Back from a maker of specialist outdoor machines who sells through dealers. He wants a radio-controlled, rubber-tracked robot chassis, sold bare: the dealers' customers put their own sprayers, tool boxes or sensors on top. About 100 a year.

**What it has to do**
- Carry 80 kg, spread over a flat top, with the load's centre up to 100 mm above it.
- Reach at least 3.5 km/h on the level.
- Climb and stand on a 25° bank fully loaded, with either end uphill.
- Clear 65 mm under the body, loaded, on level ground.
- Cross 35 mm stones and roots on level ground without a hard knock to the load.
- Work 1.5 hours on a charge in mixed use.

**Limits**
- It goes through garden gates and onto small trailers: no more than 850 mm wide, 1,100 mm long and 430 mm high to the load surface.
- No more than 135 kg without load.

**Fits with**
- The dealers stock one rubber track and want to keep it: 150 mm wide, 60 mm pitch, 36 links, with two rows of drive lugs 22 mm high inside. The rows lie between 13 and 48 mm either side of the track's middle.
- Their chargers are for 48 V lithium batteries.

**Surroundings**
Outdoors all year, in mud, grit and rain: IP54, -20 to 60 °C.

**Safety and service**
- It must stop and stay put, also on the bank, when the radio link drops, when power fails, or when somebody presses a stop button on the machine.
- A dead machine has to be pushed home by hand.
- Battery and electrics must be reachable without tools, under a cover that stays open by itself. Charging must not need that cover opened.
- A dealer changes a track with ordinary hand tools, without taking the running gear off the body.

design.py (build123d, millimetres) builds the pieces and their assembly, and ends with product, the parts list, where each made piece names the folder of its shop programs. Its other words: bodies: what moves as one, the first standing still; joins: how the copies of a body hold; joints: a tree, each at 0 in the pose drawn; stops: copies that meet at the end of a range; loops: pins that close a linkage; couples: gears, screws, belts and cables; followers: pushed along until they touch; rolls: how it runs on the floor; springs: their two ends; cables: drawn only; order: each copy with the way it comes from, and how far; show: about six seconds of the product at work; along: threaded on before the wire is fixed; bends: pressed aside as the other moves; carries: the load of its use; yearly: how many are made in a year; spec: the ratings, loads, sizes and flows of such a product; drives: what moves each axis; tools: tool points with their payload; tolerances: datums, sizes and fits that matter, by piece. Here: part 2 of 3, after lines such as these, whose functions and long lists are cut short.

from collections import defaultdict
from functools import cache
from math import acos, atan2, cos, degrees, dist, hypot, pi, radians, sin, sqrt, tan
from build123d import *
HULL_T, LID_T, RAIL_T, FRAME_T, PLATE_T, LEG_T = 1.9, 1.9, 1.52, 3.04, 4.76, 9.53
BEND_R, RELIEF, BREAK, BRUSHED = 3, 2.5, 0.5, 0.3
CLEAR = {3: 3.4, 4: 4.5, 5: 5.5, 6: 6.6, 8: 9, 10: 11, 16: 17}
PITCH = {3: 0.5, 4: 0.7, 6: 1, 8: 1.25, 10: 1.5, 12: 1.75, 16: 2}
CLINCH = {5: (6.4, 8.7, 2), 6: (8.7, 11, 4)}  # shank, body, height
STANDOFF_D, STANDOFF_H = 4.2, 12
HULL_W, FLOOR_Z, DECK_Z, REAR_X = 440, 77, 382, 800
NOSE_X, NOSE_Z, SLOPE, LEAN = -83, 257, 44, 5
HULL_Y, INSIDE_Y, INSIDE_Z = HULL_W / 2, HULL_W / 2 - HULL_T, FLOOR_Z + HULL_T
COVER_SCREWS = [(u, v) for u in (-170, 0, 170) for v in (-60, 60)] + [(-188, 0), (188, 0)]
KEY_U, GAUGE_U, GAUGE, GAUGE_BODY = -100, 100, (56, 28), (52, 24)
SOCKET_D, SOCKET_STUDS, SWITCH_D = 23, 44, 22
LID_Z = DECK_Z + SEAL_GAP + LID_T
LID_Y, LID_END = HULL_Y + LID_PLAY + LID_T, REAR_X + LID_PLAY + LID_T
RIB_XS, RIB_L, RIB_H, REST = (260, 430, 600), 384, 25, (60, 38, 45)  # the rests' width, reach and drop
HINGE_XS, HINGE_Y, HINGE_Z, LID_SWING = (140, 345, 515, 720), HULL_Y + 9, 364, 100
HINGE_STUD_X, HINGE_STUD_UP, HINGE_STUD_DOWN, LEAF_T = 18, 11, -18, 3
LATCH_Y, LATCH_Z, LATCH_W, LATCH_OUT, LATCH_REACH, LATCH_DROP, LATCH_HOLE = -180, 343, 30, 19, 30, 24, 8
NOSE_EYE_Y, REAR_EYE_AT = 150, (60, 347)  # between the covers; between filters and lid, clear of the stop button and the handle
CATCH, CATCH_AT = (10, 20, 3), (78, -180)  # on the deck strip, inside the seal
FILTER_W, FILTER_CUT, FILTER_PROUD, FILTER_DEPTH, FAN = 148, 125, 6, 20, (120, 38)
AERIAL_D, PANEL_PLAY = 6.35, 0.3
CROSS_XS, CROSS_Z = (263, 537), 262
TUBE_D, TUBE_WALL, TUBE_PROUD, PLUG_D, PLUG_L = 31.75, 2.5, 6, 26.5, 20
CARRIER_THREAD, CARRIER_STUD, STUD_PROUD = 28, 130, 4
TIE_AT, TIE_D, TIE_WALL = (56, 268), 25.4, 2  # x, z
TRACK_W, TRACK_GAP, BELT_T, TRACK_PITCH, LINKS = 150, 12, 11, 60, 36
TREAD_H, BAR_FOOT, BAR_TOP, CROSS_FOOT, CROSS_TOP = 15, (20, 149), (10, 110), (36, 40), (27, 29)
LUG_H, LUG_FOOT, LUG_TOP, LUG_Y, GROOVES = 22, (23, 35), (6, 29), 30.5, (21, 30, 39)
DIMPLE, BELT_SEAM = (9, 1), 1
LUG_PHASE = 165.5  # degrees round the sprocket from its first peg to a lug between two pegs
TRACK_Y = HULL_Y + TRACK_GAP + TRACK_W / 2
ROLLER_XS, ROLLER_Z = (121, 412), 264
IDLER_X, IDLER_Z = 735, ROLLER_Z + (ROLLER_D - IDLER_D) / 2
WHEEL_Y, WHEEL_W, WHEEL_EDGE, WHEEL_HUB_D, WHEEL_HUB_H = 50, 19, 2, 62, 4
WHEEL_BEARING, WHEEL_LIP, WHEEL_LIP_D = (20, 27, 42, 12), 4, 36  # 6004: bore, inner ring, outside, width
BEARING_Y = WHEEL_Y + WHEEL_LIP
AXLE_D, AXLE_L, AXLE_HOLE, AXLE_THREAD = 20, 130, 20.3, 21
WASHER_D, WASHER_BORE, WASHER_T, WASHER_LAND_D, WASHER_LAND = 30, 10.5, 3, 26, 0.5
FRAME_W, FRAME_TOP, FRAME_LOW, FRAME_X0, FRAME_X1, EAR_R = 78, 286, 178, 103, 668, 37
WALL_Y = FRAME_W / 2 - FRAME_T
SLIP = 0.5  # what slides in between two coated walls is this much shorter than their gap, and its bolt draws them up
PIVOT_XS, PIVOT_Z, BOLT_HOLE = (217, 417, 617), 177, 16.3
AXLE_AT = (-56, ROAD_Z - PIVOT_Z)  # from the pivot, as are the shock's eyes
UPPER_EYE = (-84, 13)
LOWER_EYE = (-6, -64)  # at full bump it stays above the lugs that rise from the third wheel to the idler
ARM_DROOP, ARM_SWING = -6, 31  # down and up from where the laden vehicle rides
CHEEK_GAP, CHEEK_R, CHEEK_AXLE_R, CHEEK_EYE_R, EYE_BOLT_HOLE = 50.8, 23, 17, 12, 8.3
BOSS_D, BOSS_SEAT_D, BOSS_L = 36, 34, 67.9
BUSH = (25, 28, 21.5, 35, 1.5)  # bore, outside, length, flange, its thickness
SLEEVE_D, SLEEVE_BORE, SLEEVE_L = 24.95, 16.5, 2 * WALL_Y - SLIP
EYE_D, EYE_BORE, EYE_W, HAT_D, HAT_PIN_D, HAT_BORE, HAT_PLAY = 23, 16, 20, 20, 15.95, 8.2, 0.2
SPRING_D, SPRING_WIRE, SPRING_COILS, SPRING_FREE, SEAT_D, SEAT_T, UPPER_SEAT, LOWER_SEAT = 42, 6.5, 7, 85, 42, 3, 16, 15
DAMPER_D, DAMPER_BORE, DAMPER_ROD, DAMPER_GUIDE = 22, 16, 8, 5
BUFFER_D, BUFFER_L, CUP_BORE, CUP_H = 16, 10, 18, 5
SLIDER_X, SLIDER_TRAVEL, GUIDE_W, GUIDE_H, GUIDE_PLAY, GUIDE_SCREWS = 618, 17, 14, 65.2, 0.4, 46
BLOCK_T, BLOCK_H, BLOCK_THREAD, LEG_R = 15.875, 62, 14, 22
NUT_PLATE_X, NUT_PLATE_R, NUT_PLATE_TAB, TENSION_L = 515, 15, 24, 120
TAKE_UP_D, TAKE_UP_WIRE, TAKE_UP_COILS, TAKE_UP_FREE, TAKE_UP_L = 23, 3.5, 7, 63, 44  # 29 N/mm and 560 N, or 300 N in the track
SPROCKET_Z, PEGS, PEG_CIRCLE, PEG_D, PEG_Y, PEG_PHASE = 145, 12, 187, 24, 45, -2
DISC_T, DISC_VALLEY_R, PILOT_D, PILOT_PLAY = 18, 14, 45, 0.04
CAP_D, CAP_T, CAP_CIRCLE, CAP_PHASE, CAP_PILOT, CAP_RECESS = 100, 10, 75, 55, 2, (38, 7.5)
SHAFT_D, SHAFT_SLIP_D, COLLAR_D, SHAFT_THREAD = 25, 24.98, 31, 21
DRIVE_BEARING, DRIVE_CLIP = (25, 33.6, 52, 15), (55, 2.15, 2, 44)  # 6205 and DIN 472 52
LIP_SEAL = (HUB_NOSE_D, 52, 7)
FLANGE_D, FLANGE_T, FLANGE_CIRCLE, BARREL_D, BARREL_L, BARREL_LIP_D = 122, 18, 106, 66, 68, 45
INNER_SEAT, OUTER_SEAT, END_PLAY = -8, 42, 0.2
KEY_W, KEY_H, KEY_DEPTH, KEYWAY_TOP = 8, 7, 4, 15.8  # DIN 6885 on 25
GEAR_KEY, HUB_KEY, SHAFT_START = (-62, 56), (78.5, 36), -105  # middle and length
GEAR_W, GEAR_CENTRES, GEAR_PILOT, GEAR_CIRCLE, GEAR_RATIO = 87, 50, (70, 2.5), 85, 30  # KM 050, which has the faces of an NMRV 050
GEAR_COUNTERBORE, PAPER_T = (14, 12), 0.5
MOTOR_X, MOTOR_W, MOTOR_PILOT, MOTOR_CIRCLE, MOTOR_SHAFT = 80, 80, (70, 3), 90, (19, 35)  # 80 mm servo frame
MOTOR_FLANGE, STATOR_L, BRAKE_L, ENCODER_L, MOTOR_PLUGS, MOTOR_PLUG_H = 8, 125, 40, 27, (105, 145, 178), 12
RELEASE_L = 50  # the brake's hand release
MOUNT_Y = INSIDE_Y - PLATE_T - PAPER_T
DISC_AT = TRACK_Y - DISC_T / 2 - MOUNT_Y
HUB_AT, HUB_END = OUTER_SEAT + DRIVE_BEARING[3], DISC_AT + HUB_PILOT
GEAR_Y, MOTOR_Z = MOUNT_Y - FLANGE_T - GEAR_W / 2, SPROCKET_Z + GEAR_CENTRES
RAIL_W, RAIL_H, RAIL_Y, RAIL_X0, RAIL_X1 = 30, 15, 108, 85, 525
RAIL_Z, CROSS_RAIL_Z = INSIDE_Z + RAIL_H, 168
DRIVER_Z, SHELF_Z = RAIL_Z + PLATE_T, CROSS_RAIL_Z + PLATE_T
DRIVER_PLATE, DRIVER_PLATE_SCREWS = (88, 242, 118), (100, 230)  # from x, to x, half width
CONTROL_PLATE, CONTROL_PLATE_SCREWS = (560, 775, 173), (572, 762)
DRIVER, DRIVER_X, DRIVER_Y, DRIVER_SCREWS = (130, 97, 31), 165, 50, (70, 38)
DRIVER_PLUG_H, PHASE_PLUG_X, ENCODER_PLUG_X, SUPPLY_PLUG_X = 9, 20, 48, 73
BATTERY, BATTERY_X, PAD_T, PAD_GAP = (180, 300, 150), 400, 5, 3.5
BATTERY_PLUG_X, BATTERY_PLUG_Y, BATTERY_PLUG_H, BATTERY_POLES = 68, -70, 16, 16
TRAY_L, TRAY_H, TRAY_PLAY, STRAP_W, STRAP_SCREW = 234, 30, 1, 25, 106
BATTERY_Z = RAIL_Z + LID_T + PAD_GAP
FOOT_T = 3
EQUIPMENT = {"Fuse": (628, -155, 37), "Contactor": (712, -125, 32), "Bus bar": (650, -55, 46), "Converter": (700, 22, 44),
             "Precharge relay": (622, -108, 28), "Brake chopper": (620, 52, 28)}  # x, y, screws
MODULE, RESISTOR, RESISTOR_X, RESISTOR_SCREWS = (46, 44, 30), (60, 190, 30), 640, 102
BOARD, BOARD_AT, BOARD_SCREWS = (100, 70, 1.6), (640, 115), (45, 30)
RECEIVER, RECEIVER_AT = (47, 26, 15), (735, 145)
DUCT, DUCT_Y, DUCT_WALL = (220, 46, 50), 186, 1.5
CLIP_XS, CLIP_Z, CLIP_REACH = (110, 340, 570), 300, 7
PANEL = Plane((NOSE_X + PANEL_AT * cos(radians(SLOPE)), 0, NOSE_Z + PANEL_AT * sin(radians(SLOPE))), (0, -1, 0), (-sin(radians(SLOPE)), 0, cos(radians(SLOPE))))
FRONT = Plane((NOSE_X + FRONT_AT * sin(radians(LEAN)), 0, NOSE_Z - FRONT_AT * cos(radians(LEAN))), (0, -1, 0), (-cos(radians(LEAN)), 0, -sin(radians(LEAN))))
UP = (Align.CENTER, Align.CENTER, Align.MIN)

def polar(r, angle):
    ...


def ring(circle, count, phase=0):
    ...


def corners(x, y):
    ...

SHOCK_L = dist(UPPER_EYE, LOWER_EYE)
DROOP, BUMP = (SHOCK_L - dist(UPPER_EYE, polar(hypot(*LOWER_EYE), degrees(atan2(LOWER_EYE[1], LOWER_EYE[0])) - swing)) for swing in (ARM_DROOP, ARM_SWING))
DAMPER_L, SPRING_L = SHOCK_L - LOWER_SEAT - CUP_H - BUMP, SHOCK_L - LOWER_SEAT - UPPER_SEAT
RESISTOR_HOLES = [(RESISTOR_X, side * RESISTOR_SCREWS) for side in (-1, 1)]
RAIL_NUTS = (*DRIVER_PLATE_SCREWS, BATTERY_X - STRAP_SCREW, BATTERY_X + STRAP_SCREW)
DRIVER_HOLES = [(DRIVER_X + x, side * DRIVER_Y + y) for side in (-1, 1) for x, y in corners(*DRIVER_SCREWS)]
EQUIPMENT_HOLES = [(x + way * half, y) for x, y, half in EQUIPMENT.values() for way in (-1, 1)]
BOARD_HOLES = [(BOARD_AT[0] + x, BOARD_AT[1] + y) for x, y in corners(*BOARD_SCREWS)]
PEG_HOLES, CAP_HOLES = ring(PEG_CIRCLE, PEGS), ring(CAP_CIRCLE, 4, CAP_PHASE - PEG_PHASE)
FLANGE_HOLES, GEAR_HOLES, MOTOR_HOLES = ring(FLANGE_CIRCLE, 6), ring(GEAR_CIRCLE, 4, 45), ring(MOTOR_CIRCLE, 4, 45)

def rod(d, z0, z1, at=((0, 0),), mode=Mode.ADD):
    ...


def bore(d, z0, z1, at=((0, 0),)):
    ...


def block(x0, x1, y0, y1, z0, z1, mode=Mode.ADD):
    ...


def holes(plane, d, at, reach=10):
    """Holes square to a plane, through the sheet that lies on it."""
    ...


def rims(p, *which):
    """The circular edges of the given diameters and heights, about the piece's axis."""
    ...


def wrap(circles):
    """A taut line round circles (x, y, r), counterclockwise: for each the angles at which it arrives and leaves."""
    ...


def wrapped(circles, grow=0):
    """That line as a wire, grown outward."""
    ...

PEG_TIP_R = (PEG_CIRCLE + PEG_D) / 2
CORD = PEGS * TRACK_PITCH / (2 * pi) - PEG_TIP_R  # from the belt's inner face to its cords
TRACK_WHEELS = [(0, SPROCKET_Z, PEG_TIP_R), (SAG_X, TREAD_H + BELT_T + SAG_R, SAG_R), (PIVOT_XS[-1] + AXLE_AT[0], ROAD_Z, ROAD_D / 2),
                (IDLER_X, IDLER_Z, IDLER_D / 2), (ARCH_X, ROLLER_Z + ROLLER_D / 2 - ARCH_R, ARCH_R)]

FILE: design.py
def frustum(foot, top, z0, z1, sink):
    """A moulded lug between two rectangles; its foot runs on into the belt."""
    share = sink / abs(z1 - z0)
    with BuildPart(mode=Mode.PRIVATE) as p:
        with BuildSketch(Plane.XY.offset(z0 - share * (z1 - z0))):
            Rectangle(*[a + share * (a - b) for a, b in zip(foot, top)])
        with BuildSketch(Plane.XY.offset(z1)):
            Rectangle(*top)
        loft(ruled=True)
    return p.part


def make_track():
    """Lies in its own x-y plane, as it runs round the wheels. It is run in, 0.7 % longer than new; a new one sets the idlers 8 further back."""
    cord = wrapped(TRACK_WHEELS, CORD)
    first = radians(PEG_PHASE + LUG_PHASE - wrap(TRACK_WHEELS)[0][1] % 360) * (PEG_TIP_R + CORD) / cord.length

    def along(link, ahead=0):
        share = (first + link / LINKS + ahead / cord.length) % 1
        way = cord.tangent_at(share)
        outward = Vector(way.Y, -way.X)
        return Plane(cord.position_at(share) - outward * CORD, way, outward).location

    with BuildPart(mode=Mode.PRIVATE) as tread:
        add(frustum(BAR_FOOT, BAR_TOP, BELT_T, BELT_T + TREAD_H, 2))
        add(frustum(CROSS_FOOT, CROSS_TOP, BELT_T, BELT_T + TREAD_H, 4))
        Box(TRACK_PITCH, BAR_FOOT[1], 6 * TREAD_H, mode=Mode.INTERSECT)
        bore(DIMPLE[0], BELT_T + TREAD_H - DIMPLE[1], BELT_T + TREAD_H)
    lug = frustum(LUG_FOOT, LUG_TOP, 0, -LUG_H, 1)
    with BuildPart() as p:
        with BuildSketch():
            add(Face(wrapped(TRACK_WHEELS, BELT_T)))
            add(Face(wrapped(TRACK_WHEELS)), mode=Mode.SUBTRACT)
            with Locations(*[(along(k, ahead) * Pos(0, 0, BELT_T)).position for k in range(LINKS) for ahead in GROOVES]):
                Circle(1, mode=Mode.SUBTRACT)
        extrude(amount=TRACK_W / 2, both=True)
        with BuildSketch(Plane.XY.offset(-TRACK_W / 2), Plane.XY.offset(TRACK_W / 2)):  # the mould's seam along each edge
            add(Face(wrapped(TRACK_WHEELS, (BELT_T + BELT_SEAM) / 2)))
            add(Face(wrapped(TRACK_WHEELS, (BELT_T - BELT_SEAM) / 2)), mode=Mode.SUBTRACT)
        extrude(amount=BELT_SEAM, both=True, mode=Mode.SUBTRACT)
        add([along(k) * piece for k in range(LINKS) for piece in (tread.part, Pos(0, LUG_Y) * lug, Pos(0, -LUG_Y) * lug)])
        split(bisect_by=Plane.XZ, keep=Keep.BOTTOM)  # the floor flattens the treads
    return p.part


# ================================================================ bought: fasteners, bearings, seals
SOCKET_HEAD = {3: (5.5, 2.5), 4: (7, 3), 5: (8.5, 4), 6: (10, 5), 8: (13, 6)}  # head, key
COUNTERSUNK_HEAD = {3: (6.72, 2)}  # head, key
HEX_HEAD = {8: (13, 5.3), 10: (16, 6.4), 12: (18, 7.5), 16: (24, 10)}  # flats, height
LOCK_NUT = {3: (5.5, 2.4, 4), 4: (7, 3.2, 5), 8: (13, 6.8, 9.2), 16: (24, 14.8, 19.6)}  # flats, hexagon, overall
NUT, JAM_NUT = {8: (13, 6.8), 12: (18, 10.8)}, (18, 6)  # flats, height
WASHER = {8: (8.4, 16, 1.6), 12: (13, 24, 2.5), 16: (17, 30, 3)}


def hexagon(flats, z0, z1):
    with BuildPart(mode=Mode.PRIVATE) as p:
        rod(flats / cos(pi / 6) + 0.01, z0, z1)
        chamfer(p.edges().filter_by(GeomType.CIRCLE), 0.06 * flats)
        with BuildSketch(Plane.XY.offset(z0)):
            RegularPolygon(flats / 2, 6, major_radius=False)
        extrude(amount=z1 - z0, mode=Mode.INTERSECT)
    return p.part


def socket_screw(d, length):
    head, key = SOCKET_HEAD[d]
    with BuildPart() as p:
        rod(d, -length, 0)
        rod(head, 0, d)
        chamfer(rims(p, (d, -length), (head, d)), d / 12)
        with BuildSketch(Plane.XY.offset(d)):
            RegularPolygon(key / 2, 6, major_radius=False)
        extrude(amount=-0.55 * d, mode=Mode.SUBTRACT)
    return p.part


def countersunk_screw(d, length):
    head, key = COUNTERSUNK_HEAD[d]
    with BuildPart() as p:
        rod(d, -length, 0)
        chamfer(rims(p, (d, -length)), d / 10)
        Cone(d / 2, head / 2, (head - d) / 2, align=(Align.CENTER, Align.CENTER, Align.MAX))
        with BuildSketch():
            RegularPolygon(key / 2, 6, major_radius=False)
        extrude(amount=-0.4 * d, mode=Mode.SUBTRACT)
    return p.part


def hex_bolt(d, length):
    with BuildPart() as p:
        rod(d, -length, 0)
        chamfer(rims(p, (d, -length)), 0.6)
        add(hexagon(HEX_HEAD[d][0], 0, HEX_HEAD[d][1]))
    return p.part


def nut(d, flats, height, overall=0):
    with BuildPart() as p:
        add(hexagon(flats, 0, height))
        if overall:
            rod(0.94 * flats, height, overall)
            chamfer(rims(p, (0.94 * flats, overall)), 0.07 * flats)
        bore(d, 0, max(height, overall))
    return p.part


def annulus(inside, outside, height):
    with BuildPart() as p:
        rod(outside, 0, height)
        bore(inside, 0, height)
    return p.part


def pin(d, z0, z1):
    with BuildPart() as p:
        rod(d, z0, z1)
        chamfer(p.edges().filter_by(GeomType.CIRCLE), min(0.6, d / 10))
    return p.part


def clinch_nut(d):
    shank, body, height = CLINCH[d]
    with BuildPart() as p:
        rod(shank, -0.9, 0)
        rod(body, 0, height)
        bore(d, -0.9, height)
    return p.part


def inner_ring(size):
    return annulus(size[0], size[1], size[3])


def outer_ring(size):
    return annulus(size[1] + 0.6, size[2], size[3])


def circlip(size):
    groove, _, thick, inside = size
    with BuildPart() as p:
        add(annulus(inside, groove, thick))
        block(0, groove, -4, 4, 0, thick, Mode.SUBTRACT)
    return p.part


def make_pivot_bush():
    inside, outside, length, flange, thick = BUSH
    with BuildPart() as p:
        rod(outside, thick - length, 0)
        rod(flange, 0, thick)
        bore(inside, -length, thick)
    return p.part


def parallel_key(length):
    with BuildPart() as p:
        with BuildSketch(Plane.YZ.offset(SHAFT_D / 2 - KEY_DEPTH)):
            SlotOverall(length, KEY_W, rotation=90)
        extrude(amount=KEY_H)
    return p.part


def make_thumb_screw():
    with BuildPart() as p:
        rod(6, -10, 0)
        rod(12, 0, 10)
        rod(24, 10, 15)
        chamfer(rims(p, (24, 10), (24, 15), (6, -10)), BREAK)
    return p.part


# ================================================================ bought: coil-over shock, from its upper eye along z
def shock_eye(z):
    with Locations(Location((0, 0, z), (90, 0, 0))):
        Cylinder(EYE_D / 2, EYE_W)
        Cylinder(EYE_BORE / 2, 2 * EYE_W, mode=Mode.SUBTRACT)


def make_shock_body():
    with BuildPart() as p:
        rod(EYE_W - 2, EYE_D / 2 - 2.5, UPPER_SEAT)
        rod(SEAT_D, UPPER_SEAT - SEAT_T, UPPER_SEAT)
        rod(DAMPER_D, UPPER_SEAT, DAMPER_L)
        shock_eye(0)
        bore(DAMPER_BORE, EYE_D / 2 + 1, DAMPER_L - DAMPER_GUIDE)
        bore(DAMPER_ROD + 0.1, UPPER_SEAT, DAMPER_L)
    return p.part


def make_shock_rod():
    """The piston ends the stroke at full length; at the other end the cup's rim meets the body, when the buffer in it is half squeezed."""
    piston, seat = DAMPER_L - DAMPER_GUIDE + DROOP, SHOCK_L - LOWER_SEAT
    with BuildPart() as p:
        rod(DAMPER_D, seat - CUP_H, seat)
        bore(CUP_BORE, seat - CUP_H, seat)
        rod(DAMPER_BORE - 0.1, piston - 6, piston)
        rod(DAMPER_ROD, piston, seat)
        rod(SEAT_D, seat, seat + SEAT_T)
        rod(EYE_W - 2, seat, SHOCK_L - EYE_D / 2 + 2.5)
        shock_eye(SHOCK_L)
    return p.part


def make_shock_spring():
    with BuildPart() as p:
        with BuildLine():
            coil = Helix(SPRING_L / SPRING_COILS, SPRING_L, (SPRING_D - SPRING_WIRE) / 2)
        with BuildSketch(Plane(coil @ 0, z_dir=coil % 0)):
            Circle(SPRING_WIRE / 2)
        sweep(is_frenet=True)
        block(-SPRING_D, SPRING_D, -SPRING_D, SPRING_D, 0, SPRING_L, Mode.INTERSECT)  # ground ends
    return p.part


# ================================================================ bought: gearmotor
INLET_AXIS = Plane((MOTOR_X, GEAR_CENTRES, 0), (0, 1, 0), (1, 0, 0))  # in the gearbox, whose output lies along z
PINION_D, CROWN_D, HOLLOW_D, HOLLOW_L = 24, 75, 40, GEAR_W + 2 * GEAR_PILOT[1]


def make_gearbox_case():
    with BuildPart(mode=Mode.PRIVATE) as inlet:
        with BuildSketch(Plane.XY.offset(-12)):
            RectangleRounded(MOTOR_W, MOTOR_W, 6)
        extrude(amount=12)
        rod(62, -136, -12)
    with BuildPart(mode=Mode.PRIVATE) as inlet_room:
        rod(MOTOR_PILOT[0], -4, 0)
        rod(32, -48, 0)
        rod(PINION_D + 4, -112, 0)
        rod(17.1, -128, 0)
        rod(6, -12, 0, MOTOR_HOLES)
    with BuildPart() as p:
        with BuildSketch():
            with Locations((0, 12)):
                RectangleRounded(120, 144, 12)
        extrude(amount=35, both=True)
        with BuildSketch(Plane.XY.offset(27)) as pockets:
            with Locations((0, 12)):
                RectangleRounded(110, 134, 8)
            Circle(50, mode=Mode.SUBTRACT)
        pocket = extrude(amount=8, mode=Mode.SUBTRACT)
        mirror(pocket, Plane.XY, mode=Mode.SUBTRACT)
        Cylinder(50, GEAR_W)
        Cylinder(GEAR_PILOT[0] / 2, HOLLOW_L)
        add(INLET_AXIS.location * inlet.part)
        add(INLET_AXIS.location * inlet_room.part, mode=Mode.SUBTRACT)
        Cylinder(CROWN_D / 2 + 4, 25, mode=Mode.SUBTRACT)
        Cylinder(HOLLOW_D / 2 + 0.05, HOLLOW_L, mode=Mode.SUBTRACT)
        bore(8, GEAR_W / 2 - 12, GEAR_W / 2, GEAR_HOLES)
        bore(8, -GEAR_W / 2, 12 - GEAR_W / 2, GEAR_HOLES)
    return p.part


def make_gearbox_wheel():
    with BuildPart() as p:
        Cylinder(HOLLOW_D / 2, HOLLOW_L)
        Cylinder(CROWN_D / 2, 24.8)
        Hole(SHAFT_D / 2)
        block(0, KEYWAY_TOP, -KEY_W / 2, KEY_W / 2, -HOLLOW_L, HOLLOW_L, Mode.SUBTRACT)
    return p.part


def motor_key(grow, mode):
    block(0, MOTOR_SHAFT[0] / 2 + 2.5 + grow, -3, 3, -MOTOR_SHAFT[1], -7 + 20 * grow, mode)


def make_gearbox_pinion():
    """Along the motor's axis, from the motor's face. The helical stage ahead of it is left out"""
    with BuildPart() as p:
        rod(31.9, -47.9, -5)
        rod(PINION_D, -111.9, -47)
        rod(17, -127, -111)
        bore(MOTOR_SHAFT[0], -MOTOR_SHAFT[1] - 2, 0)
        motor_key(0.3, Mode.SUBTRACT)
    return p.part


def motor_section(z):
    with BuildSketch(Plane.XY.offset(z), mode=Mode.PRIVATE) as section:
        Rectangle(MOTOR_W, MOTOR_W)
        Circle(MOTOR_W / 2 + 3, mode=Mode.INTERSECT)
        with Locations(*MOTOR_HOLES):
            Circle(7, mode=Mode.SUBTRACT)
    return section.sketch


def motor_plug(z, d):
    with Locations(Location((MOTOR_W / 2 - 4, 0, z), (0, 90, 0))):
        Cylinder(d / 2, MOTOR_PLUG_H + 4, align=UP)


def make_motor_stator():
    with BuildPart() as p:
        with BuildSketch():
            RectangleRounded(MOTOR_W, MOTOR_W, 6)
        extrude(amount=MOTOR_FLANGE)
        extrude(motor_section(MOTOR_FLANGE), STATOR_L - MOTOR_FLANGE)
        rod(MOTOR_PILOT[0], -MOTOR_PILOT[1], 0)
        motor_plug(MOTOR_PLUGS[0], 20)
        bore(CLEAR[6], 0, MOTOR_FLANGE, MOTOR_HOLES)
        bore(20.1, -MOTOR_PILOT[1], STATOR_L)
        bore(45, 19.9, STATOR_L - 14.9)
    return p.part


def make_motor_rotor():
    with BuildPart() as p:
        rod(MOTOR_SHAFT[0], -MOTOR_SHAFT[1], 0)
        motor_key(0, Mode.ADD)
        rod(20, -MOTOR_PILOT[1], STATOR_L)
        rod(44, 20, STATOR_L - 15)
        rod(12, STATOR_L, STATOR_L + BRAKE_L + 14)
        rod(56, STATOR_L + 8, STATOR_L + 12)  # brake disc
        rod(36, STATOR_L + BRAKE_L + 8, STATOR_L + BRAKE_L + 9)  # code disc
    return p.part


def make_motor_brake():
    with BuildPart() as p:
        extrude(motor_section(STATOR_L), BRAKE_L)
        motor_plug(MOTOR_PLUGS[1], 14)
        with Locations(Location((MOTOR_W / 2 - 4, 0, STATOR_L + 5), (0, 90, 0))):  # hand release: it latches, and the dead vehicle can be pushed
            Cylinder(4, RELEASE_L, align=UP)
        block(MOTOR_W / 2 - 4, MOTOR_W / 2 + 10, 5, 15, STATOR_L + 1, STATOR_L + 10)  # the release's switch, in the stop button's circuit
        bore(13, STATOR_L, STATOR_L + BRAKE_L)
        bore(58, STATOR_L + 7.8, STATOR_L + 12.2)
    return p.part


def make_motor_encoder():
    start = STATOR_L + BRAKE_L
    with BuildPart() as p:
        extrude(motor_section(start), ENCODER_L)
        motor_plug(MOTOR_PLUGS[2], 14)
        bore(60, start, start + ENCODER_L - 4)
    return p.part


# ================================================================ bought: electrics, hinges, transmitter
def make_driver():
    length, width, height = DRIVER
    with BuildPart() as p:
        Box(length + 20, width, FOOT_T, align=UP)
        Box(length, width, height, align=UP)
        block(length / 2, SUPPLY_PLUG_X, -28, 28, 8, 27)  # supply and RS-485 plugs
        block(PHASE_PLUG_X - 8, PHASE_PLUG_X + 8, -20, 20, height, height + DRIVER_PLUG_H)
        block(ENCODER_PLUG_X - 5, ENCODER_PLUG_X + 5, -12, 12, height, height + DRIVER_PLUG_H)
        with Locations((-30, 0, height)), GridLocations(0, 8, 1, 11):
            Box(60, 4, 12, mode=Mode.SUBTRACT)  # cooling ribs
        bore(CLEAR[4], 0, FOOT_T, corners(*DRIVER_SCREWS))
    return p.part


def foot(name, width):
    half = EQUIPMENT[name][2]
    Box(2 * half + 12, width, FOOT_T, align=UP)
    bore(CLEAR[4], 0, FOOT_T, ring(2 * half, 2))


FUSE_POSTS, CONTACTOR_POSTS = ring(40, 2), ring(24, 2)
BUS_POSTS = [[(x, y) for x in (-32, -16, 0, 16, 32)] for y in (-12, 12)]
FUSE_H, FUSE_TAP_H, CONTACTOR_H, BUS_H, POST_H = 20, 27, 58, 16, 10
COIL_PLUG_Y, COIL_PLUG_Z, CONVERTER, CONVERTER_LEADS_Z = 30, 35, (74, 74, 32), 13


def make_fuse():
    with BuildPart() as p:
        foot("Fuse", 26)
        Box(60, 26, FUSE_H, align=UP)
        Box(22, 14, FUSE_TAP_H, align=UP)
        rod(6, FUSE_H, FUSE_H + POST_H, FUSE_POSTS)
    return p.part


def make_contactor():
    with BuildPart() as p:
        foot("Contactor", 24)
        rod(50, 0, CONTACTOR_H)
        rod(6, CONTACTOR_H, CONTACTOR_H + POST_H, CONTACTOR_POSTS)
        block(-6, 6, 20, COIL_PLUG_Y, COIL_PLUG_Z - 5, COIL_PLUG_Z + 5)
    return p.part


def make_bus_bar():
    with BuildPart() as p:
        foot("Bus bar", 44)
        Box(80, 44, BUS_H, align=UP)
        Box(80, 3, BUS_H + POST_H, align=UP)
        rod(6, BUS_H, BUS_H + POST_H, BUS_POSTS[0] + BUS_POSTS[1])
    return p.part


def make_converter():
    with BuildPart() as p:
        foot("Converter", 20)
        Box(*CONVERTER, align=UP)
        with Locations((8, 0, CONVERTER[2])), GridLocations(0, 8, 1, 8):
            Box(58, 4, 16, mode=Mode.SUBTRACT)
    return p.part


def module(name):
    with BuildPart() as p:
        foot(name, 20)
        Box(*MODULE, align=UP)
    return p.part


def make_brake_resistor():
    with BuildPart() as p:
        Box(RESISTOR[0], 2 * RESISTOR_SCREWS + 14, FOOT_T, align=UP)
        Box(*RESISTOR, align=UP)
        with Locations((0, 0, RESISTOR[2])), GridLocations(8, 0, 6, 1):
            Box(4, RESISTOR[1], 4, mode=Mode.SUBTRACT)
        bore(CLEAR[4], 0, FOOT_T, ring(2 * RESISTOR_SCREWS, 2, 90))
    return p.part


def make_receiver():
    with BuildPart() as p:
        Box(*RECEIVER, align=UP)
        fillet(p.edges().filter_by(Axis.Z), 3)
    return p.part


def make_battery():
    length, width, height = BATTERY
    with BuildPart() as p:
        Box(*BATTERY, align=UP)
        fillet(p.edges(), 5)
        block(-10, 10, -55, 55, height, height + 28)  # handle
        block(-10, 10, -45, 45, height, height + 20, Mode.SUBTRACT)
        block(20, BATTERY_PLUG_X, BATTERY_PLUG_Y - 18, BATTERY_PLUG_Y + 18, height, height + BATTERY_PLUG_H)  # keyed two-pole plug
        block(-BATTERY_PLUG_X, -44, -10, 10, height, height + BATTERY_PLUG_H)  # charging plug
    return p.part


def make_cable_duct():
    length, width, height = DUCT
    with BuildPart() as p:
        Box(*DUCT, align=UP)
        block(-length, length, DUCT_WALL - width / 2, width / 2 - DUCT_WALL, DUCT_WALL, height, Mode.SUBTRACT)
        with Locations((0, 0, 12)), GridLocations(20, 0, 10, 1):
            Box(6, width, height, align=UP, mode=Mode.SUBTRACT)
    return p.part


def make_cable_clip():
    with BuildPart() as p:
        Box(20, 20, 2.5, align=UP)
        with Locations(Location((0, 0, CLIP_REACH), (0, 90, 0))):
            Cylinder(5, 10)
            Cylinder(3.5, 10, mode=Mode.SUBTRACT)
    return p.part


SWITCH_DEPTH, SOCKET_DEPTH, GAUGE_DEPTH, FITTING_DEPTH = 36, 28, 22, 12
SOCKET_MOUTH, SOCKET_CUP, SOCKET_FLANGE, SOCKET_SUNK, FILTER_WALL, MAT_T = 19, 8, 5, 1.2, 3, 12


def snap_clips(half, height, depth, sheet):
    """A sprung clip at each end of a body that is pushed through a sheet."""
    for side in (-1, 1):
        block(side * (half - 2.6), side * (half - 1), -height, height, 4 - depth, 0, Mode.SUBTRACT)
        with BuildSketch(Plane.XZ, mode=Mode.PRIVATE) as barb:
            Polygon((side * half, -sheet), (side * (half + 0.7), -sheet), (side * half, -sheet - 5), align=None)
        extrude(barb.sketch, 5, both=True)


def make_key_switch():
    with BuildPart() as p:
        rod(SWITCH_D, -SWITCH_DEPTH, 0)
        rod(30, 0, 9)
        chamfer(rims(p, (30, 9)), 2)
        rod(16, 9, 11)
        block(-1, 1, -4, 4, 3, 11, Mode.SUBTRACT)  # keyhole
        block(-9, 9, 10, 21, 0, 10)  # the dust shutter's hinge
    return p.part


def make_charge_socket():
    """It hangs behind the panel on two flush studs, with its rim sunk in the opening; the contacts are sleeves, deep in the insert."""
    with BuildPart() as p:
        with BuildSketch():
            SlotCenterToCenter(SOCKET_STUDS, 12)
            Circle(16)
        extrude(amount=-SOCKET_FLANGE)
        rod(SOCKET_D - PANEL_PLAY, -SOCKET_DEPTH, LID_T - SOCKET_SUNK)
        bore(SOCKET_MOUTH, LID_T - SOCKET_CUP, LID_T)
        bore(2.5, -18, 0, ring(9, 3, 90))
        bore(CLEAR[3], -SOCKET_FLANGE, 0, ring(SOCKET_STUDS, 2))
    return p.part


def make_socket_cap():
    """A rubber plug that lies flush in the panel's opening. The cord that tethers it inside the socket is left out"""
    with BuildPart() as p:
        rod(SOCKET_MOUTH, 1 - SOCKET_CUP, 0)
        rod(SOCKET_D - PANEL_PLAY, -SOCKET_SUNK, 0)
        block(-4, 4, -SOCKET_D / 2, -SOCKET_MOUTH / 2 - BREAK, -SOCKET_SUNK, 0, Mode.SUBTRACT)  # notch for a fingernail
    return p.part


def make_gauge():
    half = GAUGE_BODY[0] / 2
    with BuildPart() as p:
        Box(*GAUGE, 3, align=UP)
        chamfer(p.faces().sort_by(Axis.Z)[-1].edges(), 1)
        block(4 - GAUGE[0] / 2, GAUGE[0] / 2 - 4, 3 - GAUGE[1] / 2, GAUGE[1] / 2 - 3, 2, 3, Mode.SUBTRACT)
        block(-half, half, -GAUGE_BODY[1] / 2, GAUGE_BODY[1] / 2, -GAUGE_DEPTH, 0)
        snap_clips(half, GAUGE[1], GAUGE_DEPTH, LID_T)
    return p.part


def make_stop_button():
    with BuildPart() as p:
        rod(SWITCH_D, -SWITCH_DEPTH, 20)
        rod(29, 0, 9)
        rod(40, 18, 30)
        fillet(rims(p, (40, 30)), 7)
    return p.part


def make_aerial():
    with BuildPart() as p:
        rod(AERIAL_D, -FITTING_DEPTH, 0)
        rod(11, 0, 28)
        fillet(rims(p, (11, 28)), 4)
    return p.part


def make_filter_housing():
    """Louvres that shed rain, and a frame for the mat behind them."""
    half, room = FILTER_CUT / 2, FILTER_CUT - 2 * FILTER_WALL - 4
    with BuildPart() as p:
        with BuildSketch():
            RectangleRounded(FILTER_W, FILTER_W, 5)
        extrude(amount=FILTER_PROUD)
        with BuildSketch():
            RectangleRounded(FILTER_CUT, FILTER_CUT, 2)
            Rectangle(room, room, mode=Mode.SUBTRACT)
        extrude(amount=-FILTER_DEPTH)
        with BuildSketch(Plane.YZ):
            with GridLocations(11, 0, 9, 1):
                Polygon((-2, 0), (6, 0), (6 - FILTER_PROUD, FILTER_PROUD), (-2 - FILTER_PROUD, FILTER_PROUD), align=None)
        extrude(amount=room / 2, both=True, mode=Mode.SUBTRACT)
        snap_clips(half, 15, FILTER_DEPTH, HULL_T)
    return p.part


def make_filter_mat():
    room = FILTER_CUT - 2 * FILTER_WALL - 4
    with BuildPart() as p:
        block(-room / 2, room / 2, -room / 2, room / 2, -MAT_T, 0)
    return p.part


def make_fan():
    """On the back of a filter housing."""
    width, depth = FAN
    with BuildPart() as p:
        with BuildSketch():
            RectangleRounded(width, width, 6)
            Circle(width / 2 - 3, mode=Mode.SUBTRACT)
        extrude(amount=-depth)
        rod(45, -depth, -4)
        with Locations((0, 0, 1.5 - depth)), PolarLocations(0, 4, angular_range=180):
            Box(width - 4, 3, 3)  # struts
        with Locations((0, 0, -depth / 2)), PolarLocations(36, 7):
            Box(36, 30, 2, rotation=(35, 0, 0))  # blades
    return p.part


def make_hinge_base():
    """Along z, with x across the hull and y up."""
    wall = HULL_Y - HINGE_Y
    with BuildPart() as p:
        block(wall, wall + LEAF_T, -26, -8, -30, 30)
        for z0, z1 in ((-30, -10.2), (10.2, 30)):
            rod(12, z0, z1)
            block(wall, 0, -9, -2, z0, z1)
        rod(6, -30, 30)
        for z in (-28, 28):  # stops for the open lid
            with Locations(Location((0, 0, z), (0, 0, -LID_SWING)) * Pos(LID_Y - HINGE_Y, 0)):
                Box(6, 11, 4, align=(Align.MIN, Align.MIN, Align.CENTER))
        holes(Plane.YZ.offset(wall), CLEAR[4], [(HINGE_STUD_DOWN, way * HINGE_STUD_X) for way in (-1, 1)])
    return p.part


def make_hinge_leaf():
    skirt = LID_Y - HINGE_Y
    with BuildPart() as p:
        block(skirt, skirt + LEAF_T, 6, 19, -25, 25)
        block(skirt, skirt + LEAF_T, 0, 7, -10, 10)
        rod(12, -10, 10)
        bore(6, -10, 10)
        holes(Plane.YZ.offset(skirt), CLEAR[4], [(HINGE_STUD_UP, way * HINGE_STUD_X) for way in (-1, 1)], LEAF_T)
    return p.part


def make_lid_catch():
    """It holds the lid's free front corner on the seal, against the hinges' spring-back."""
    with BuildPart() as p:
        Box(*CATCH, align=UP)
        with Locations((0, 0, CATCH[2])):
            CounterSinkHole(CLEAR[3] / 2, COUNTERSUNK_HEAD[3][0] / 2, counter_sink_angle=90)
    return p.part


RADIO_OUTLINE, RADIO_FEET, RADIO_TOP = [(74, -88), (82, -66), (87, 10), (82, 72), (58, 92)], 10, 50
RADIO_STICKS, RADIO_SCREEN = [(-50, 22), (50, 22)], (0, -47, 64, 52)
RADIO_DECK, RADIO_STEP, RADIO_BEZEL, RADIO_SEAM = [(30, -10), (72, -14), (80, 10), (76, 68), (55, 85)], 4, 5, (23, 0.8)  # the seam's height and width
RADIO_BOW = (60, 130, 28, 3)  # the carrying bow: half its width, its reach, its height, its wire

def make_transmitter():
    x, y, w, h = RADIO_SCREEN
    deck, (seam_z, seam), (half, reach, bow_z, wire) = RADIO_TOP + RADIO_STEP, RADIO_SEAM, RADIO_BOW
    with BuildPart() as p:
        with BuildSketch(Plane.XY.offset(RADIO_FEET)) as plan:
            Polygon(*RADIO_OUTLINE, *[(-u, v) for u, v in RADIO_OUTLINE[::-1]], align=None)
            fillet(plan.vertices(), 14)
        extrude(amount=RADIO_TOP - RADIO_FEET)
        chamfer(p.faces().sort_by(Axis.Z)[0].edges(), 9)
        fillet(p.faces().sort_by(Axis.Z)[-1].edges(), 6)
        with BuildSketch(Plane.XY.offset(seam_z)):  # the seam between the case's halves
            Rectangle(2 * reach, 2 * reach)
            add(offset(plan.sketch_local, -seam, mode=Mode.PRIVATE), mode=Mode.SUBTRACT)
        extrude(amount=seam, mode=Mode.SUBTRACT)
        with BuildSketch(Plane.XY.offset(RADIO_TOP - 2)) as raised:  # the deck of sticks and switches
            Polygon(*RADIO_DECK, *[(-u, v) for u, v in RADIO_DECK[::-1]], align=None)
            fillet(raised.vertices(), 8)
        extrude(amount=RADIO_STEP + 2)
        for side in (-1, 1):  # corner guards, which are also its feet, and the grips
            with BuildSketch(Plane.YZ.offset(side * 63)) as guard:
                Polygon((-86, 0), (-74, 0), (-60, 14), (-60, RADIO_TOP - 6), (-80, RADIO_TOP), (-93, RADIO_TOP - 2), (-93, 18), align=None)
                fillet(guard.vertices(), 3)
            extrude(amount=7, both=True)
            with BuildSketch(Plane.YZ.offset(side * 58)):
                Polygon((-25, 12), (-5, 0), (45, 0), (60, 12), align=None)
            extrude(amount=12, both=True)
        with BuildLine(Plane.XY.offset(bow_z)) as bow:
            FilletPolyline((-half, 70), (-half, reach), (half, reach), (half, 70), radius=4 * wire)
        with BuildSketch(Plane((-half, 70, bow_z), z_dir=(0, 1, 0))):
            Circle(wire / 2)
        sweep(path=bow.line)
        rod(54, deck - 1, deck + 2, RADIO_STICKS)
        bore(42, deck - 3, deck + 2, RADIO_STICKS)
        rod(5, deck - 3, deck + 16, RADIO_STICKS)
        rod(9, deck + 14, deck + 28, RADIO_STICKS)
        rod(4, RADIO_TOP - 2, deck + 16, [(u, 68) for u in (-68, -50, 50, 68)])  # switches
        block(-16, 16, 30, 84, RADIO_TOP - 2, deck + 2)
        with Locations((0, 22, deck)), GridLocations(34, 1, 2, 1):
            Box(4, 12, 4)  # trims
        with BuildSketch(Plane.XY.offset(RADIO_TOP - 1)), Locations((x, y)):  # the screen's bezel
            RectangleRounded(w + 2 * RADIO_BEZEL, h + 2 * RADIO_BEZEL, RADIO_BEZEL)
        extrude(amount=RADIO_BEZEL + 1)
        block(x - w / 2, x + w / 2, y - h / 2, y + h / 2, RADIO_TOP + 2, RADIO_TOP + RADIO_BEZEL, Mode.SUBTRACT)
        with Locations((x, y, RADIO_TOP)), GridLocations(w + 22, 15, 2, 3):
            Box(8, 10, 6)  # keys
    return p.part


def make_transmitter_screen():
    x, y, w, h = RADIO_SCREEN
    with BuildPart() as p:
        block(x - w / 2, x + w / 2, y - h / 2, y + h / 2, RADIO_TOP + 2, RADIO_TOP + 4)
    return p.part


def transmitter_knob(d, height):
    with BuildPart() as p:
        rod(d, 0, height)
        fillet(rims(p, (d, height)), 2)
    return p.part


# ================================================================ layout: every copy's place, body and step
places, bodies = defaultdict(list), defaultdict(list, hull=[])
joins, joints, stops, loops, couples, followers, springs, bends, drives, order, after_track, rolling, cables = ([] for _ in range(13))
X, Y, Z = Vector(1, 0, 0), Vector(0, 1, 0), Vector(0, 0, 1)
SIDES = {"R": -1, "L": 1}


def put(piece, place, body="hull"):
    places[piece].append(place)
    bodies[body].append(f"{piece}-{len(places[piece])}")
    return bodies[body][-1]


def across(x, y, z, way=-1, turn=0):
    """A place whose z points along way * y; turn is about it, as seen from the right side."""
    return Plane((x, y, z), (cos(radians(turn)), 0, sin(radians(turn))), (0, way, 0)).location


def step(copies, way=None, travel=40, **more):
    copies = [copies] if isinstance(copies, str) else list(copies)
    return {"put": copies, **({"from": way, "travel": travel} if way else {}), **more}


def group(name, steps, way=None, travel=40, **more):
    return [{"group": name, "steps": steps}, step("@" + name, way, travel, **more)]


def join(copies, onto, how):
    joins.extend([copy, onto, how] for copy in ([copies] if isinstance(copies, str) else copies))


def hinge(name, on, at, axis=Y, **more):
    joints.append({"name": name, "type": "hinge", "on": on, "moves": name, "at": at, "axis": axis, **more})


def lay_hull():
    """The weldment: arc welds at the walls and tubes and all round the doublers, stitch welds along the rails."""
    # The corner gaps and bend reliefs are welded shut and dressed; the beads are left out
    tub, nose, rear = put("Tub", Location()), put("Nose", Location()), put("Rear wall", Location())
    doublers, tie = [put("Doubler", across(0, y, 0)) for y in (PLATE_T - INSIDE_Y, INSIDE_Y)], put("Tie tube", across(TIE_AT[0], 0, TIE_AT[1]))
    for onto in (tie, tub):
        join(doublers, onto, "weld")
    order.extend([step(tub), *group("drive mount", [step(tie), step(doublers[0], -Y), step(doublers[1], Y)], -X, 220)])
    for name, side in SIDES.items():
        rail = put("Floor rail", Pos(RAIL_X0, side * RAIL_Y, RAIL_Z))
        nuts = [put("Rail nut", Location((x, side * RAIL_Y, RAIL_Z - RAIL_T), (180, 0, 0))) for x in RAIL_NUTS]
        join(nuts, rail, "press")
        join(rail, tub, "weld")
        order.extend(group(f"rail {name}", [step(rail), step(nuts, -Z, 20)], Z, 340))
        rests = [put("Rib rest", Location((x, side * INSIDE_Y, LID_Z - LID_T - RIB_H), (0, 0, 90 - 90 * side))) for x in RIB_XS]
        join(rests, tub, "weld")
        order.append(step(rests, path=[-Y * side * 50, Z * 60]))
    for k, x in enumerate(CONTROL_PLATE_SCREWS, 1):
        rail = put("Cross rail", Location((x, 0, CROSS_RAIL_Z), (0, 0, 90)))
        nuts = [put("Rail nut", Location((x, side * RAIL_Y, CROSS_RAIL_Z - RAIL_T), (180, 0, 0))) for side in SIDES.values()]
        join(nuts, rail, "press")
        join(rail, tub, "weld")
        order.extend(group(f"cross rail {k}", [step(rail), step(nuts, -Z, 20)], X, 260))
    eyes = [put("Nose eye", across(NOSE_X, side * NOSE_EYE_Y + PLATE_T / 2, NOSE_Z)) for side in SIDES.values()]
    join(eyes, nose, "weld")
    steps = [step(nose), step(eyes, -X)]
    for plane in (PANEL, FRONT):
        nuts = [put("Cover nut", plane.location * Location((u, v, -HULL_T), (180, 0, 0))) for u, v in COVER_SCREWS]
        join(nuts, nose, "press")
        steps.append(step(nuts, -plane.z_dir, 8))
    order.extend(group("nose", steps, -X, 200))
    bracket = put("Latch bracket", Pos(REAR_X, LATCH_Y, LATCH_Z))
    eyes = [put("Rear eye", across(REAR_X, side * REAR_EYE_AT[0] + PLATE_T / 2, REAR_EYE_AT[1])) for side in SIDES.values()]
    join([bracket, *eyes], rear, "weld")
    order.extend(group("rear wall", [step(rear), step([bracket, *eyes], X)], X, 140))
    join([nose, rear], tub, "weld")
    for x in CROSS_XS:
        cross = put("Cross tube", across(x, 0, CROSS_Z))
        join(cross, tub, "weld")
        order.append(step(cross, -Y, 480))
        for side in SIDES.values():
            carrier = put("Carrier", across(x, side * (HULL_Y + TUBE_PROUD), CROSS_Z, side))
            join(carrier, cross, "weld")
            order.append(step(carrier, Y * side))
    return tub, nose, rear


def lay_drive(name, side):
    """Gearbox, housing and shaft go in from inside as one; hub, sprocket and motor follow."""
    body, rotor, out = f"drive {name}", f"motor {name}", Y * side
    fixed, turned = across(0, side * MOUNT_Y, SPROCKET_Z, side), across(0, side * MOUNT_Y, SPROCKET_Z, side, PEG_PHASE)
    housing, shaft = put("Bearing housing", fixed), put("Drive shaft", turned, body)
    rings = [[put("Drive bearing inner ring", turned * Pos(0, 0, z), body), put("Drive bearing outer ring", fixed * Pos(0, 0, z))] for z in (INNER_SEAT, OUTER_SEAT)]
    clip = put("Drive circlip", fixed * Pos(0, 0, INNER_SEAT - END_PLAY - DRIVE_CLIP[1]))
    seal = put("Lip seal", fixed * Pos(0, 0, BARREL_L - LIP_SEAL[2]))
    gear_key, hub_key = put("Gearbox key", turned * Pos(0, 0, GEAR_KEY[0]), body), put("Hub key", turned * Pos(0, 0, HUB_KEY[0]), body)
    case = put("Gearbox case", across(0, side * GEAR_Y, SPROCKET_Z))
    gear = put("Gearbox wheel", across(0, side * GEAR_Y, SPROCKET_Z, side, PEG_PHASE), body)
    motor_face = Plane((MOTOR_X, side * GEAR_Y, MOTOR_Z), -out, X).location
    pinion = put("Gearbox pinion", motor_face, rotor)
    gear_screws = [put("Gearbox screw, thread lock", fixed * Pos(x, y, -GEAR_COUNTERBORE[1])) for x, y in GEAR_HOLES]
    washers = [put("Flange washer", fixed * Pos(x, y, HULL_Y - MOUNT_Y)) for x, y in FLANGE_HOLES]
    flange_screws = [put("Flange screw, thread lock", fixed * Pos(x, y, HULL_Y - MOUNT_Y + WASHER[8][2])) for x, y in FLANGE_HOLES]
    gasket, hub = put("Flange gasket", fixed), put("Hub", turned, body)
    end_washer, end_bolt = put("Hub washer", turned * Pos(0, 0, HUB_END), body), put("Axle bolt, thread lock", turned * Pos(0, 0, HUB_END + 3), body)
    join([inner for inner, _ in rings], shaft, "press")  # k5 seats
    join([gear_key, hub_key], shaft, "press")  # tapped into their keyways, and shut in by the hubs
    join([seal], housing, "press")
    join(clip, housing, "snap")  # closed with pliers and let go in its groove
    keyed = Vector(polar(1, PEG_PHASE)[0], 0, polar(1, PEG_PHASE)[1])
    unit = [step(housing), *group(f"shaft {name}", [step(shaft), step(rings[0], -out, 120), step(rings[1], out, 70), step([gear_key, hub_key], keyed, 15)], -out, 130),
            step(clip, -out, 120), step(seal, out), step([case, gear, pinion], -out, 110), step(gear_screws, out, 90), step(gasket, out, 110)]
    order.extend(group(f"drive unit {name}", unit, path=[-out * 115, Z * 14, X * 160, Z * 300]))
    order.extend([step(washers, out), step(flange_screws, out), step(hub, out, 60), step(end_washer, out), step(end_bolt, out)])

    disc = put("Sprocket disc", turned * Pos(0, 0, DISC_AT), body)
    face = turned * Pos(0, 0, DISC_AT + DISC_T)
    bushes = [put("Sprocket bush", turned * Pos(*at, DISC_AT), body) for at in CAP_HOLES]
    cap, cap_bolts = put("Hub cap", face, body), [put("Cap bolt, thread lock", face * Pos(*at, CAP_T), body) for at in CAP_HOLES]
    order.extend([step(disc, out, 80), step(bushes, out, 60), step(cap, out, 50), step(cap_bolts, out, 60)])

    stator, motor_rotor = put("Motor stator", motor_face), put("Motor rotor", motor_face, rotor)
    motor = [stator, motor_rotor, put("Motor brake", motor_face), put("Motor encoder", motor_face)]
    motor_screws = [put("Motor screw, thread lock", motor_face * Pos(*at, MOTOR_FLANGE)) for at in MOTOR_HOLES]
    hinge(body, "hull", (0, side * TRACK_Y, SPROCKET_Z))
    hinge(rotor, "hull", (MOTOR_X, side * GEAR_Y, MOTOR_Z), X)
    couples.append({"follows": rotor, "drive": body, "ratio": GEAR_RATIO, "between": [pinion, gear], "unit": True})
    # Rated: 2.4 N m x 30 x 0.92. The driver's current limit keeps the peak under the gearbox's 130 N m.
    drives.append({"joint": body, "by": [stator, motor_rotor], "rated": 66, "peak": 115, "speed": 600, "brake": True})
    rolling.append([body, disc])
    return disc, [step(copies, path=[X * 240, -out * 20, Z * 260]) for copies in (motor, motor_screws)]


def lay_wheels(piece, name, x, y, z, on, spacer, seat_y, track, disc):
    """An axle through what carries it, and on each end a spacer and a wheel on its own bearing.

    The inner bolt is tight on the axle's end, and stays so; the outer one clamps the stack, once the track is on."""
    end, side = BEARING_Y + WHEEL_BEARING[3], 1 if y > 0 else -1
    steps = [step(put("Axle", across(x, y - side * (end - AXLE_L / 2), z), on), -Y, 150)]
    for way in (-1, 1):
        body, out = f"{name} {'outer' if way == side else 'inner'}", Y * way
        at = across(x, y, z, way)
        disc_wheel = put(piece, at * Pos(0, 0, WHEEL_Y), body)
        rings = [put("Wheel bearing inner ring", at * Pos(0, 0, BEARING_Y), on), put("Wheel bearing outer ring", at * Pos(0, 0, BEARING_Y), body)]
        clip = put("Wheel circlip", at * Pos(0, 0, end), body)
        join(rings[1], disc_wheel, "press")
        join(clip, disc_wheel, "snap")  # closed with pliers and let go in its groove
        hinge(body, on, (x, y + way * (BEARING_Y + WHEEL_BEARING[3] / 2), z))
        couples.append({"follows": body, "drive": f"drive {'L' if y > 0 else 'R'}", "between": [disc_wheel, disc], "belt": track})
        (after_track if way == side else steps).extend([
            step(put(spacer, at * Pos(0, 0, seat_y), on), out, 50), *group(body, [step(disc_wheel), step(rings, out), step(clip, out)], out),
            step(put("Wheel washer", at * Pos(0, 0, end), on), out), step(put("Axle bolt, thread lock", at * Pos(0, 0, end + WASHER_T), on), out)])
    return steps


def lay_station(name, x, y, track, disc):
    """A welded arm with its shock and its two road wheels, hung in the frame."""
    arm, damper, piston, side = f"arm {name}", f"shock {name}", f"shock rod {name}", 1 if y > 0 else -1
    out = Y * side
    boss = put("Arm boss", across(x, y, PIVOT_Z), arm)
    cheeks = [put("Arm cheek", across(x, y - CHEEK_GAP / 2, PIVOT_Z), arm), put("Arm cheek", across(x, y + CHEEK_GAP / 2 + PLATE_T, PIVOT_Z), arm)]
    bushes = [put("Pivot bush", across(x, y + way * BOSS_L / 2, PIVOT_Z, way), arm) for way in (-1, 1)]
    join(cheeks, boss, "weld")
    join(bushes, boss, "press")
    sleeve = put("Sleeve", across(x, y + SLEEVE_L / 2, PIVOT_Z))
    upper, lower, axle = (Vector(x + at[0], y, PIVOT_Z + at[1]) for at in (UPPER_EYE, LOWER_EYE, AXLE_AT))
    down = (lower - upper).normalized()
    shock = Plane(upper, Y.cross(down), down).location
    cylinder, plunger, spring = put("Shock body", shock, damper), put("Shock rod", shock, piston), put("Shock spring", shock * Pos(0, 0, UPPER_SEAT), damper)
    buffer = put("Shock buffer", shock * Pos(0, 0, SHOCK_L - LOWER_SEAT - BUFFER_L), piston)
    shock_steps = [step([cylinder, plunger, spring, buffer])]
    for way in (-1, 1):
        shock_steps.append(step([put("Upper eye bush", across(*upper, way)), put("Lower eye bush", across(*lower, way), arm)], Y * way))
    outside = CHEEK_GAP / 2 + PLATE_T
    steps = [step(boss), step(cheeks[0], -Y), step(cheeks[1], Y), step(bushes[0], -Y), step(bushes[1], Y), step(sleeve, Y, 80),
             *group(damper, shock_steps, -down, 130),
             step(put("Lower shock bolt", across(*(lower + out * outside), side), arm), out, 90),
             step(put("Shock nut", across(*(lower - out * outside), -side), arm), -out),
             step(put("Middle spacer", across(*(axle + Y * (CHEEK_GAP - SLIP) / 2)), arm), -Z, 60),
             *lay_wheels("Road wheel", f"road wheel {name}", *axle, arm, "Road wheel spacer", outside, track, disc)]
    hinge(arm, "hull", (x, y, PIVOT_Z), range=[ARM_DROOP, ARM_SWING], holds_by="load")  # the ground moves it, and the shock's stroke ends its swing both ways
    hinge(damper, "hull", upper)  # it swings only as far as the arm takes it
    joints.append({"name": piston, "type": "slide", "on": damper, "moves": piston, "at": upper + down * DAMPER_L, "axis": -down, "range": [DROOP, BUMP]})
    loops.append({"between": [piston, arm], "at": lower, "axis": Y})
    stops.extend({"joint": piston, "at": at, "between": [plunger, cylinder]} for at in (DROOP, BUMP))
    bends.append([buffer, cylinder])
    springs.append({"copy": spring, "from": [damper, upper + down * UPPER_SEAT], "to": [piston, lower - down * LOWER_SEAT]})
    wall, thick = FRAME_W / 2, WASHER[16][2]
    return [*group(arm, steps, -Z, 140),
            step(put("Frame washer", across(x, y - side * wall, PIVOT_Z, -side)), -out),
            step(put("Pivot bolt", across(x, y - side * (wall + thick), PIVOT_Z, -side)), -out, 130),
            step(put("Frame washer", across(x, y + side * wall, PIVOT_Z, side)), out),
            step(put("Frame nut", across(x, y + side * (wall + thick), PIVOT_Z, side)), out),
            step(put("Upper shock bolt", across(*(upper + out * wall), side)), out, 110),
            step(put("Upper shock nut, thread lock", across(*(upper - out * wall), -side)), -out)]


def lay_tensioner(name, y, plate, track, disc):
    """The screw pushes the fork out through a spring, which takes up the slack as the arms rise; its tip backs the fork up against the drive's pull.

    It is turned in, from below with a short ratchet spanner, until the tip is felt to meet the anvil, and locked there by the jam nut."""
    fork, screw, lock = f"tensioner {name}", f"tension screw {name}", f"jam nut {name}"
    face = SLIDER_X - BLOCK_T / 2
    seat, head = face - TAKE_UP_L - WASHER[12][2], face - HEX_HEAD[8][1] - TENSION_L

    def at_x(x):
        return Location((x, y, IDLER_Z), (0, -90, 0))

    bolt, jam = put("Tension screw", at_x(head), screw), put("Jam nut", at_x(NUT_PLATE_X - LEG_T / 2), lock)
    seat_nut, washer = put("Seat nut, thread lock", at_x(seat), screw), put("Seat washer", at_x(face - TAKE_UP_L), screw)
    spring, anvil = put("Idler spring", at_x(face), fork), put("Anvil bolt, thread lock", at_x(face), fork)
    push = put("Slider block", Pos(SLIDER_X, y, IDLER_Z), fork)
    legs = [put("Fork leg", across(SLIDER_X, y + way * CHEEK_GAP / 2, IDLER_Z, way), fork) for way in (-1, 1)]
    springs.append({"copy": spring, "from": [screw, (face - TAKE_UP_L, y, IDLER_Z)], "to": [fork, (face, y, IDLER_Z)]})
    steps = [*group(screw, [step(bolt), step(jam, X, 130)], -X, 520), *[step(piece, X, 260) for piece in (seat_nut, washer, spring)],
             *group(f"slider {name}", [step(push), step(anvil, -X)], X, 200), step(legs, X, 200)]
    for way in (-1, 1):
        at = across(SLIDER_X, y + way * (CHEEK_GAP / 2 + LEG_T), IDLER_Z, way)
        guide = put("Guide", at, fork)
        steps += [step(guide, Y * way), step([put("Guide screw, thread lock", at * Pos(*hole, PLATE_T), fork) for hole in ring(GUIDE_SCREWS, 2, 90)], Y * way)]
    steps += [step(put("Middle spacer", across(IDLER_X, y + (CHEEK_GAP - SLIP) / 2, IDLER_Z), fork), X, 70),
              *lay_wheels("Idler", f"idler {name}", IDLER_X, y, IDLER_Z, fork, "Idler spacer", CHEEK_GAP / 2 + LEG_T, track, disc)]
    # Run right back, the screw leaves the spring almost free with the fork at the end of its window: so the track goes on.
    travels = (NUT_PLATE_X + LEG_T / 2 + NUT[12][1] - seat, SLIDER_TRAVEL, head + JAM_NUT[1] + LEG_T / 2 - NUT_PLATE_X)
    (back, forth, undone), at = [360 * travel / PITCH[12] for travel in travels], (NUT_PLATE_X, y, IDLER_Z)
    joints.append({"name": screw, "type": "screw", "on": "hull", "moves": screw, "at": at, "axis": X, "pitch": PITCH[12], "range": [back, forth], "after": {lock: undone}})
    joints.append({"name": lock, "type": "screw", "on": screw, "moves": lock, "at": at, "axis": X, "pitch": PITCH[12], "range": [undone, 0]})
    stops.append({"joint": screw, "at": back, "between": [seat_nut, plate]})
    joints.append({"name": fork, "type": "slide", "on": "hull", "moves": fork, "at": (SLIDER_X, y, IDLER_Z), "axis": X, "range": [-SLIDER_TRAVEL, SLIDER_TRAVEL]})
    followers.append({"joint": fork, "between": [anvil, bolt], "toward": -1})  # the taut track holds the anvil on the screw
    return steps


def lay_frame(name, side, track, disc):
    """The track frame is built on the bench, but for its outer wheels, and slid onto the hull's two studs; their nuts take 150 N m."""
    y, out = side * TRACK_Y, Y * side
    halves = [put("Right frame half", Pos(0, y, 0)), put("Left frame half", Pos(0, y, 0))]
    plate = put("Nut plate", Plane((NUT_PLATE_X - LEG_T / 2, y, IDLER_Z), Y, X).location)
    between = [plate, *[put("Stud tube", across(x, y, CROSS_Z)) for x in CROSS_XS]]
    join([*between, halves[1]], halves[0], "weld")
    join(between, halves[1], "weld")
    steps = [step(halves[0]), step(between, Y, 60), step(halves[1], Y, 60), *lay_tensioner(name, y, plate, track, disc)]
    for k, x in enumerate(ROLLER_XS, 1):
        steps += [step(put("Frame spacer", across(x, y + WALL_Y - SLIP / 2, ROLLER_Z)), -Z, 140),
                  *lay_wheels("Return roller", f"roller {name}{k}", x, y, ROLLER_Z, "hull", "Roller spacer", FRAME_W / 2, track, disc)]
    for k, x in enumerate(PIVOT_XS, 1):
        steps += lay_station(f"{name}{k}", x, y, track, disc)
    wall, thick = y + side * FRAME_W / 2, WASHER[16][2]
    order.append(step([put("Frame stud, thread lock", across(x, wall + side * (thick + LOCK_NUT[16][2] + STUD_PROUD), CROSS_Z, side)) for x in CROSS_XS], out))
    order.extend(group(f"track frame {name}", steps, out, 180))
    order.append(step([put("Frame washer", across(x, wall, CROSS_Z, side)) for x in CROSS_XS], out))
    order.append(step([put("Frame nut", across(x, wall + side * thick, CROSS_Z, side)) for x in CROSS_XS], out))


def rail_screws(xs, z):
    return step([put("Rail screw, thread lock", Pos(x, side * RAIL_Y, z)) for x in xs for side in (-1, 1)], Z)


def lay_equipment():
    """Drivers at the front, the switch gear and the controller at the rear, the brake resistor on the floor below them, a cable duct along each wall."""
    studs = [put("Resistor stud", Pos(*at, FLOOR_Z)) for at in RESISTOR_HOLES]
    join(studs, tub, "press")
    order.insert(1, step(studs, -Z))
    order.extend([step(put("Brake resistor", Pos(RESISTOR_X, 0, INSIDE_Z)), Z, 340),
                  step([put("Resistor nut", Pos(*at, INSIDE_Z + FOOT_T)) for at in RESISTOR_HOLES], Z)])
    plate = put("Driver plate", Pos(0, 0, RAIL_Z))
    units = [put("Driver", Pos(DRIVER_X, side * DRIVER_Y, DRIVER_Z)) for side in SIDES.values()]
    screws = [put("Equipment screw, thread lock", Pos(*at, DRIVER_Z + FOOT_T)) for at in DRIVER_HOLES]
    order.extend([*group("drivers", [step(plate), step(units, Z), step(screws, Z)], Z, 340), rail_screws(DRIVER_PLATE_SCREWS, DRIVER_Z)])
    plate = put("Control plate", Pos(0, 0, CROSS_RAIL_Z))
    standoffs = [put("Standoff", Pos(*at, CROSS_RAIL_Z)) for at in BOARD_HOLES]
    units = [put(name, Pos(x, y, SHELF_Z)) for name, (x, y, _) in EQUIPMENT.items()]
    screws = [put("Equipment screw, thread lock", Pos(*at, SHELF_Z + FOOT_T)) for at in EQUIPMENT_HOLES]
    board, receiver = put("Controller board", Pos(*BOARD_AT, CROSS_RAIL_Z + STANDOFF_H)), put("Receiver", Pos(*RECEIVER_AT, SHELF_Z))
    board_screws = [put("Board screw", Pos(*at, CROSS_RAIL_Z + STANDOFF_H + BOARD[2])) for at in BOARD_HOLES]
    join(standoffs, plate, "press")
    join(receiver, plate, "glue")  # foam tape
    steps = [step(plate), step(standoffs, -Z), step(units, Z), step(screws, Z), step([board, receiver], Z), step(board_screws, Z)]
    order.extend([*group("controls", steps, Z, 340), rail_screws(CONTROL_PLATE_SCREWS, SHELF_Z)])
    ducts = [put("Cable duct", Pos(BATTERY_X, side * DUCT_Y, INSIDE_Z)) for side in SIDES.values()]
    join(ducts, tub, "glue")  # foam tape
    order.extend(step(duct, path=[Z * 30, -Y * side * 30, Z * 320]) for duct, side in zip(ducts, SIDES.values()))
    for side in SIDES.values():
        clips = [put("Cable clip", across(x, side * INSIDE_Y, CLIP_Z, -side)) for x in CLIP_XS]
        join(clips, tub, "glue")  # self-adhesive
        order.append(step(clips, -Y * side))


def lay_battery():
    tray, pad = put("Battery tray", Pos(BATTERY_X, 0, RAIL_Z)), put("Battery pad", Pos(BATTERY_X, 0, RAIL_Z + LID_T))
    join(pad, tray, "glue")
    order.extend([*group("tray", [step(tray), step(pad, Z)], Z, 340), step(put("Battery", Pos(BATTERY_X, 0, BATTERY_Z)), Z, 320),
                  step([put("Battery strap", Pos(BATTERY_X, side * RAIL_Y, RAIL_Z + LID_T)) for side in SIDES.values()], Z, 320),
                  rail_screws((BATTERY_X - STRAP_SCREW, BATTERY_X + STRAP_SCREW), RAIL_Z + 2 * LID_T)])
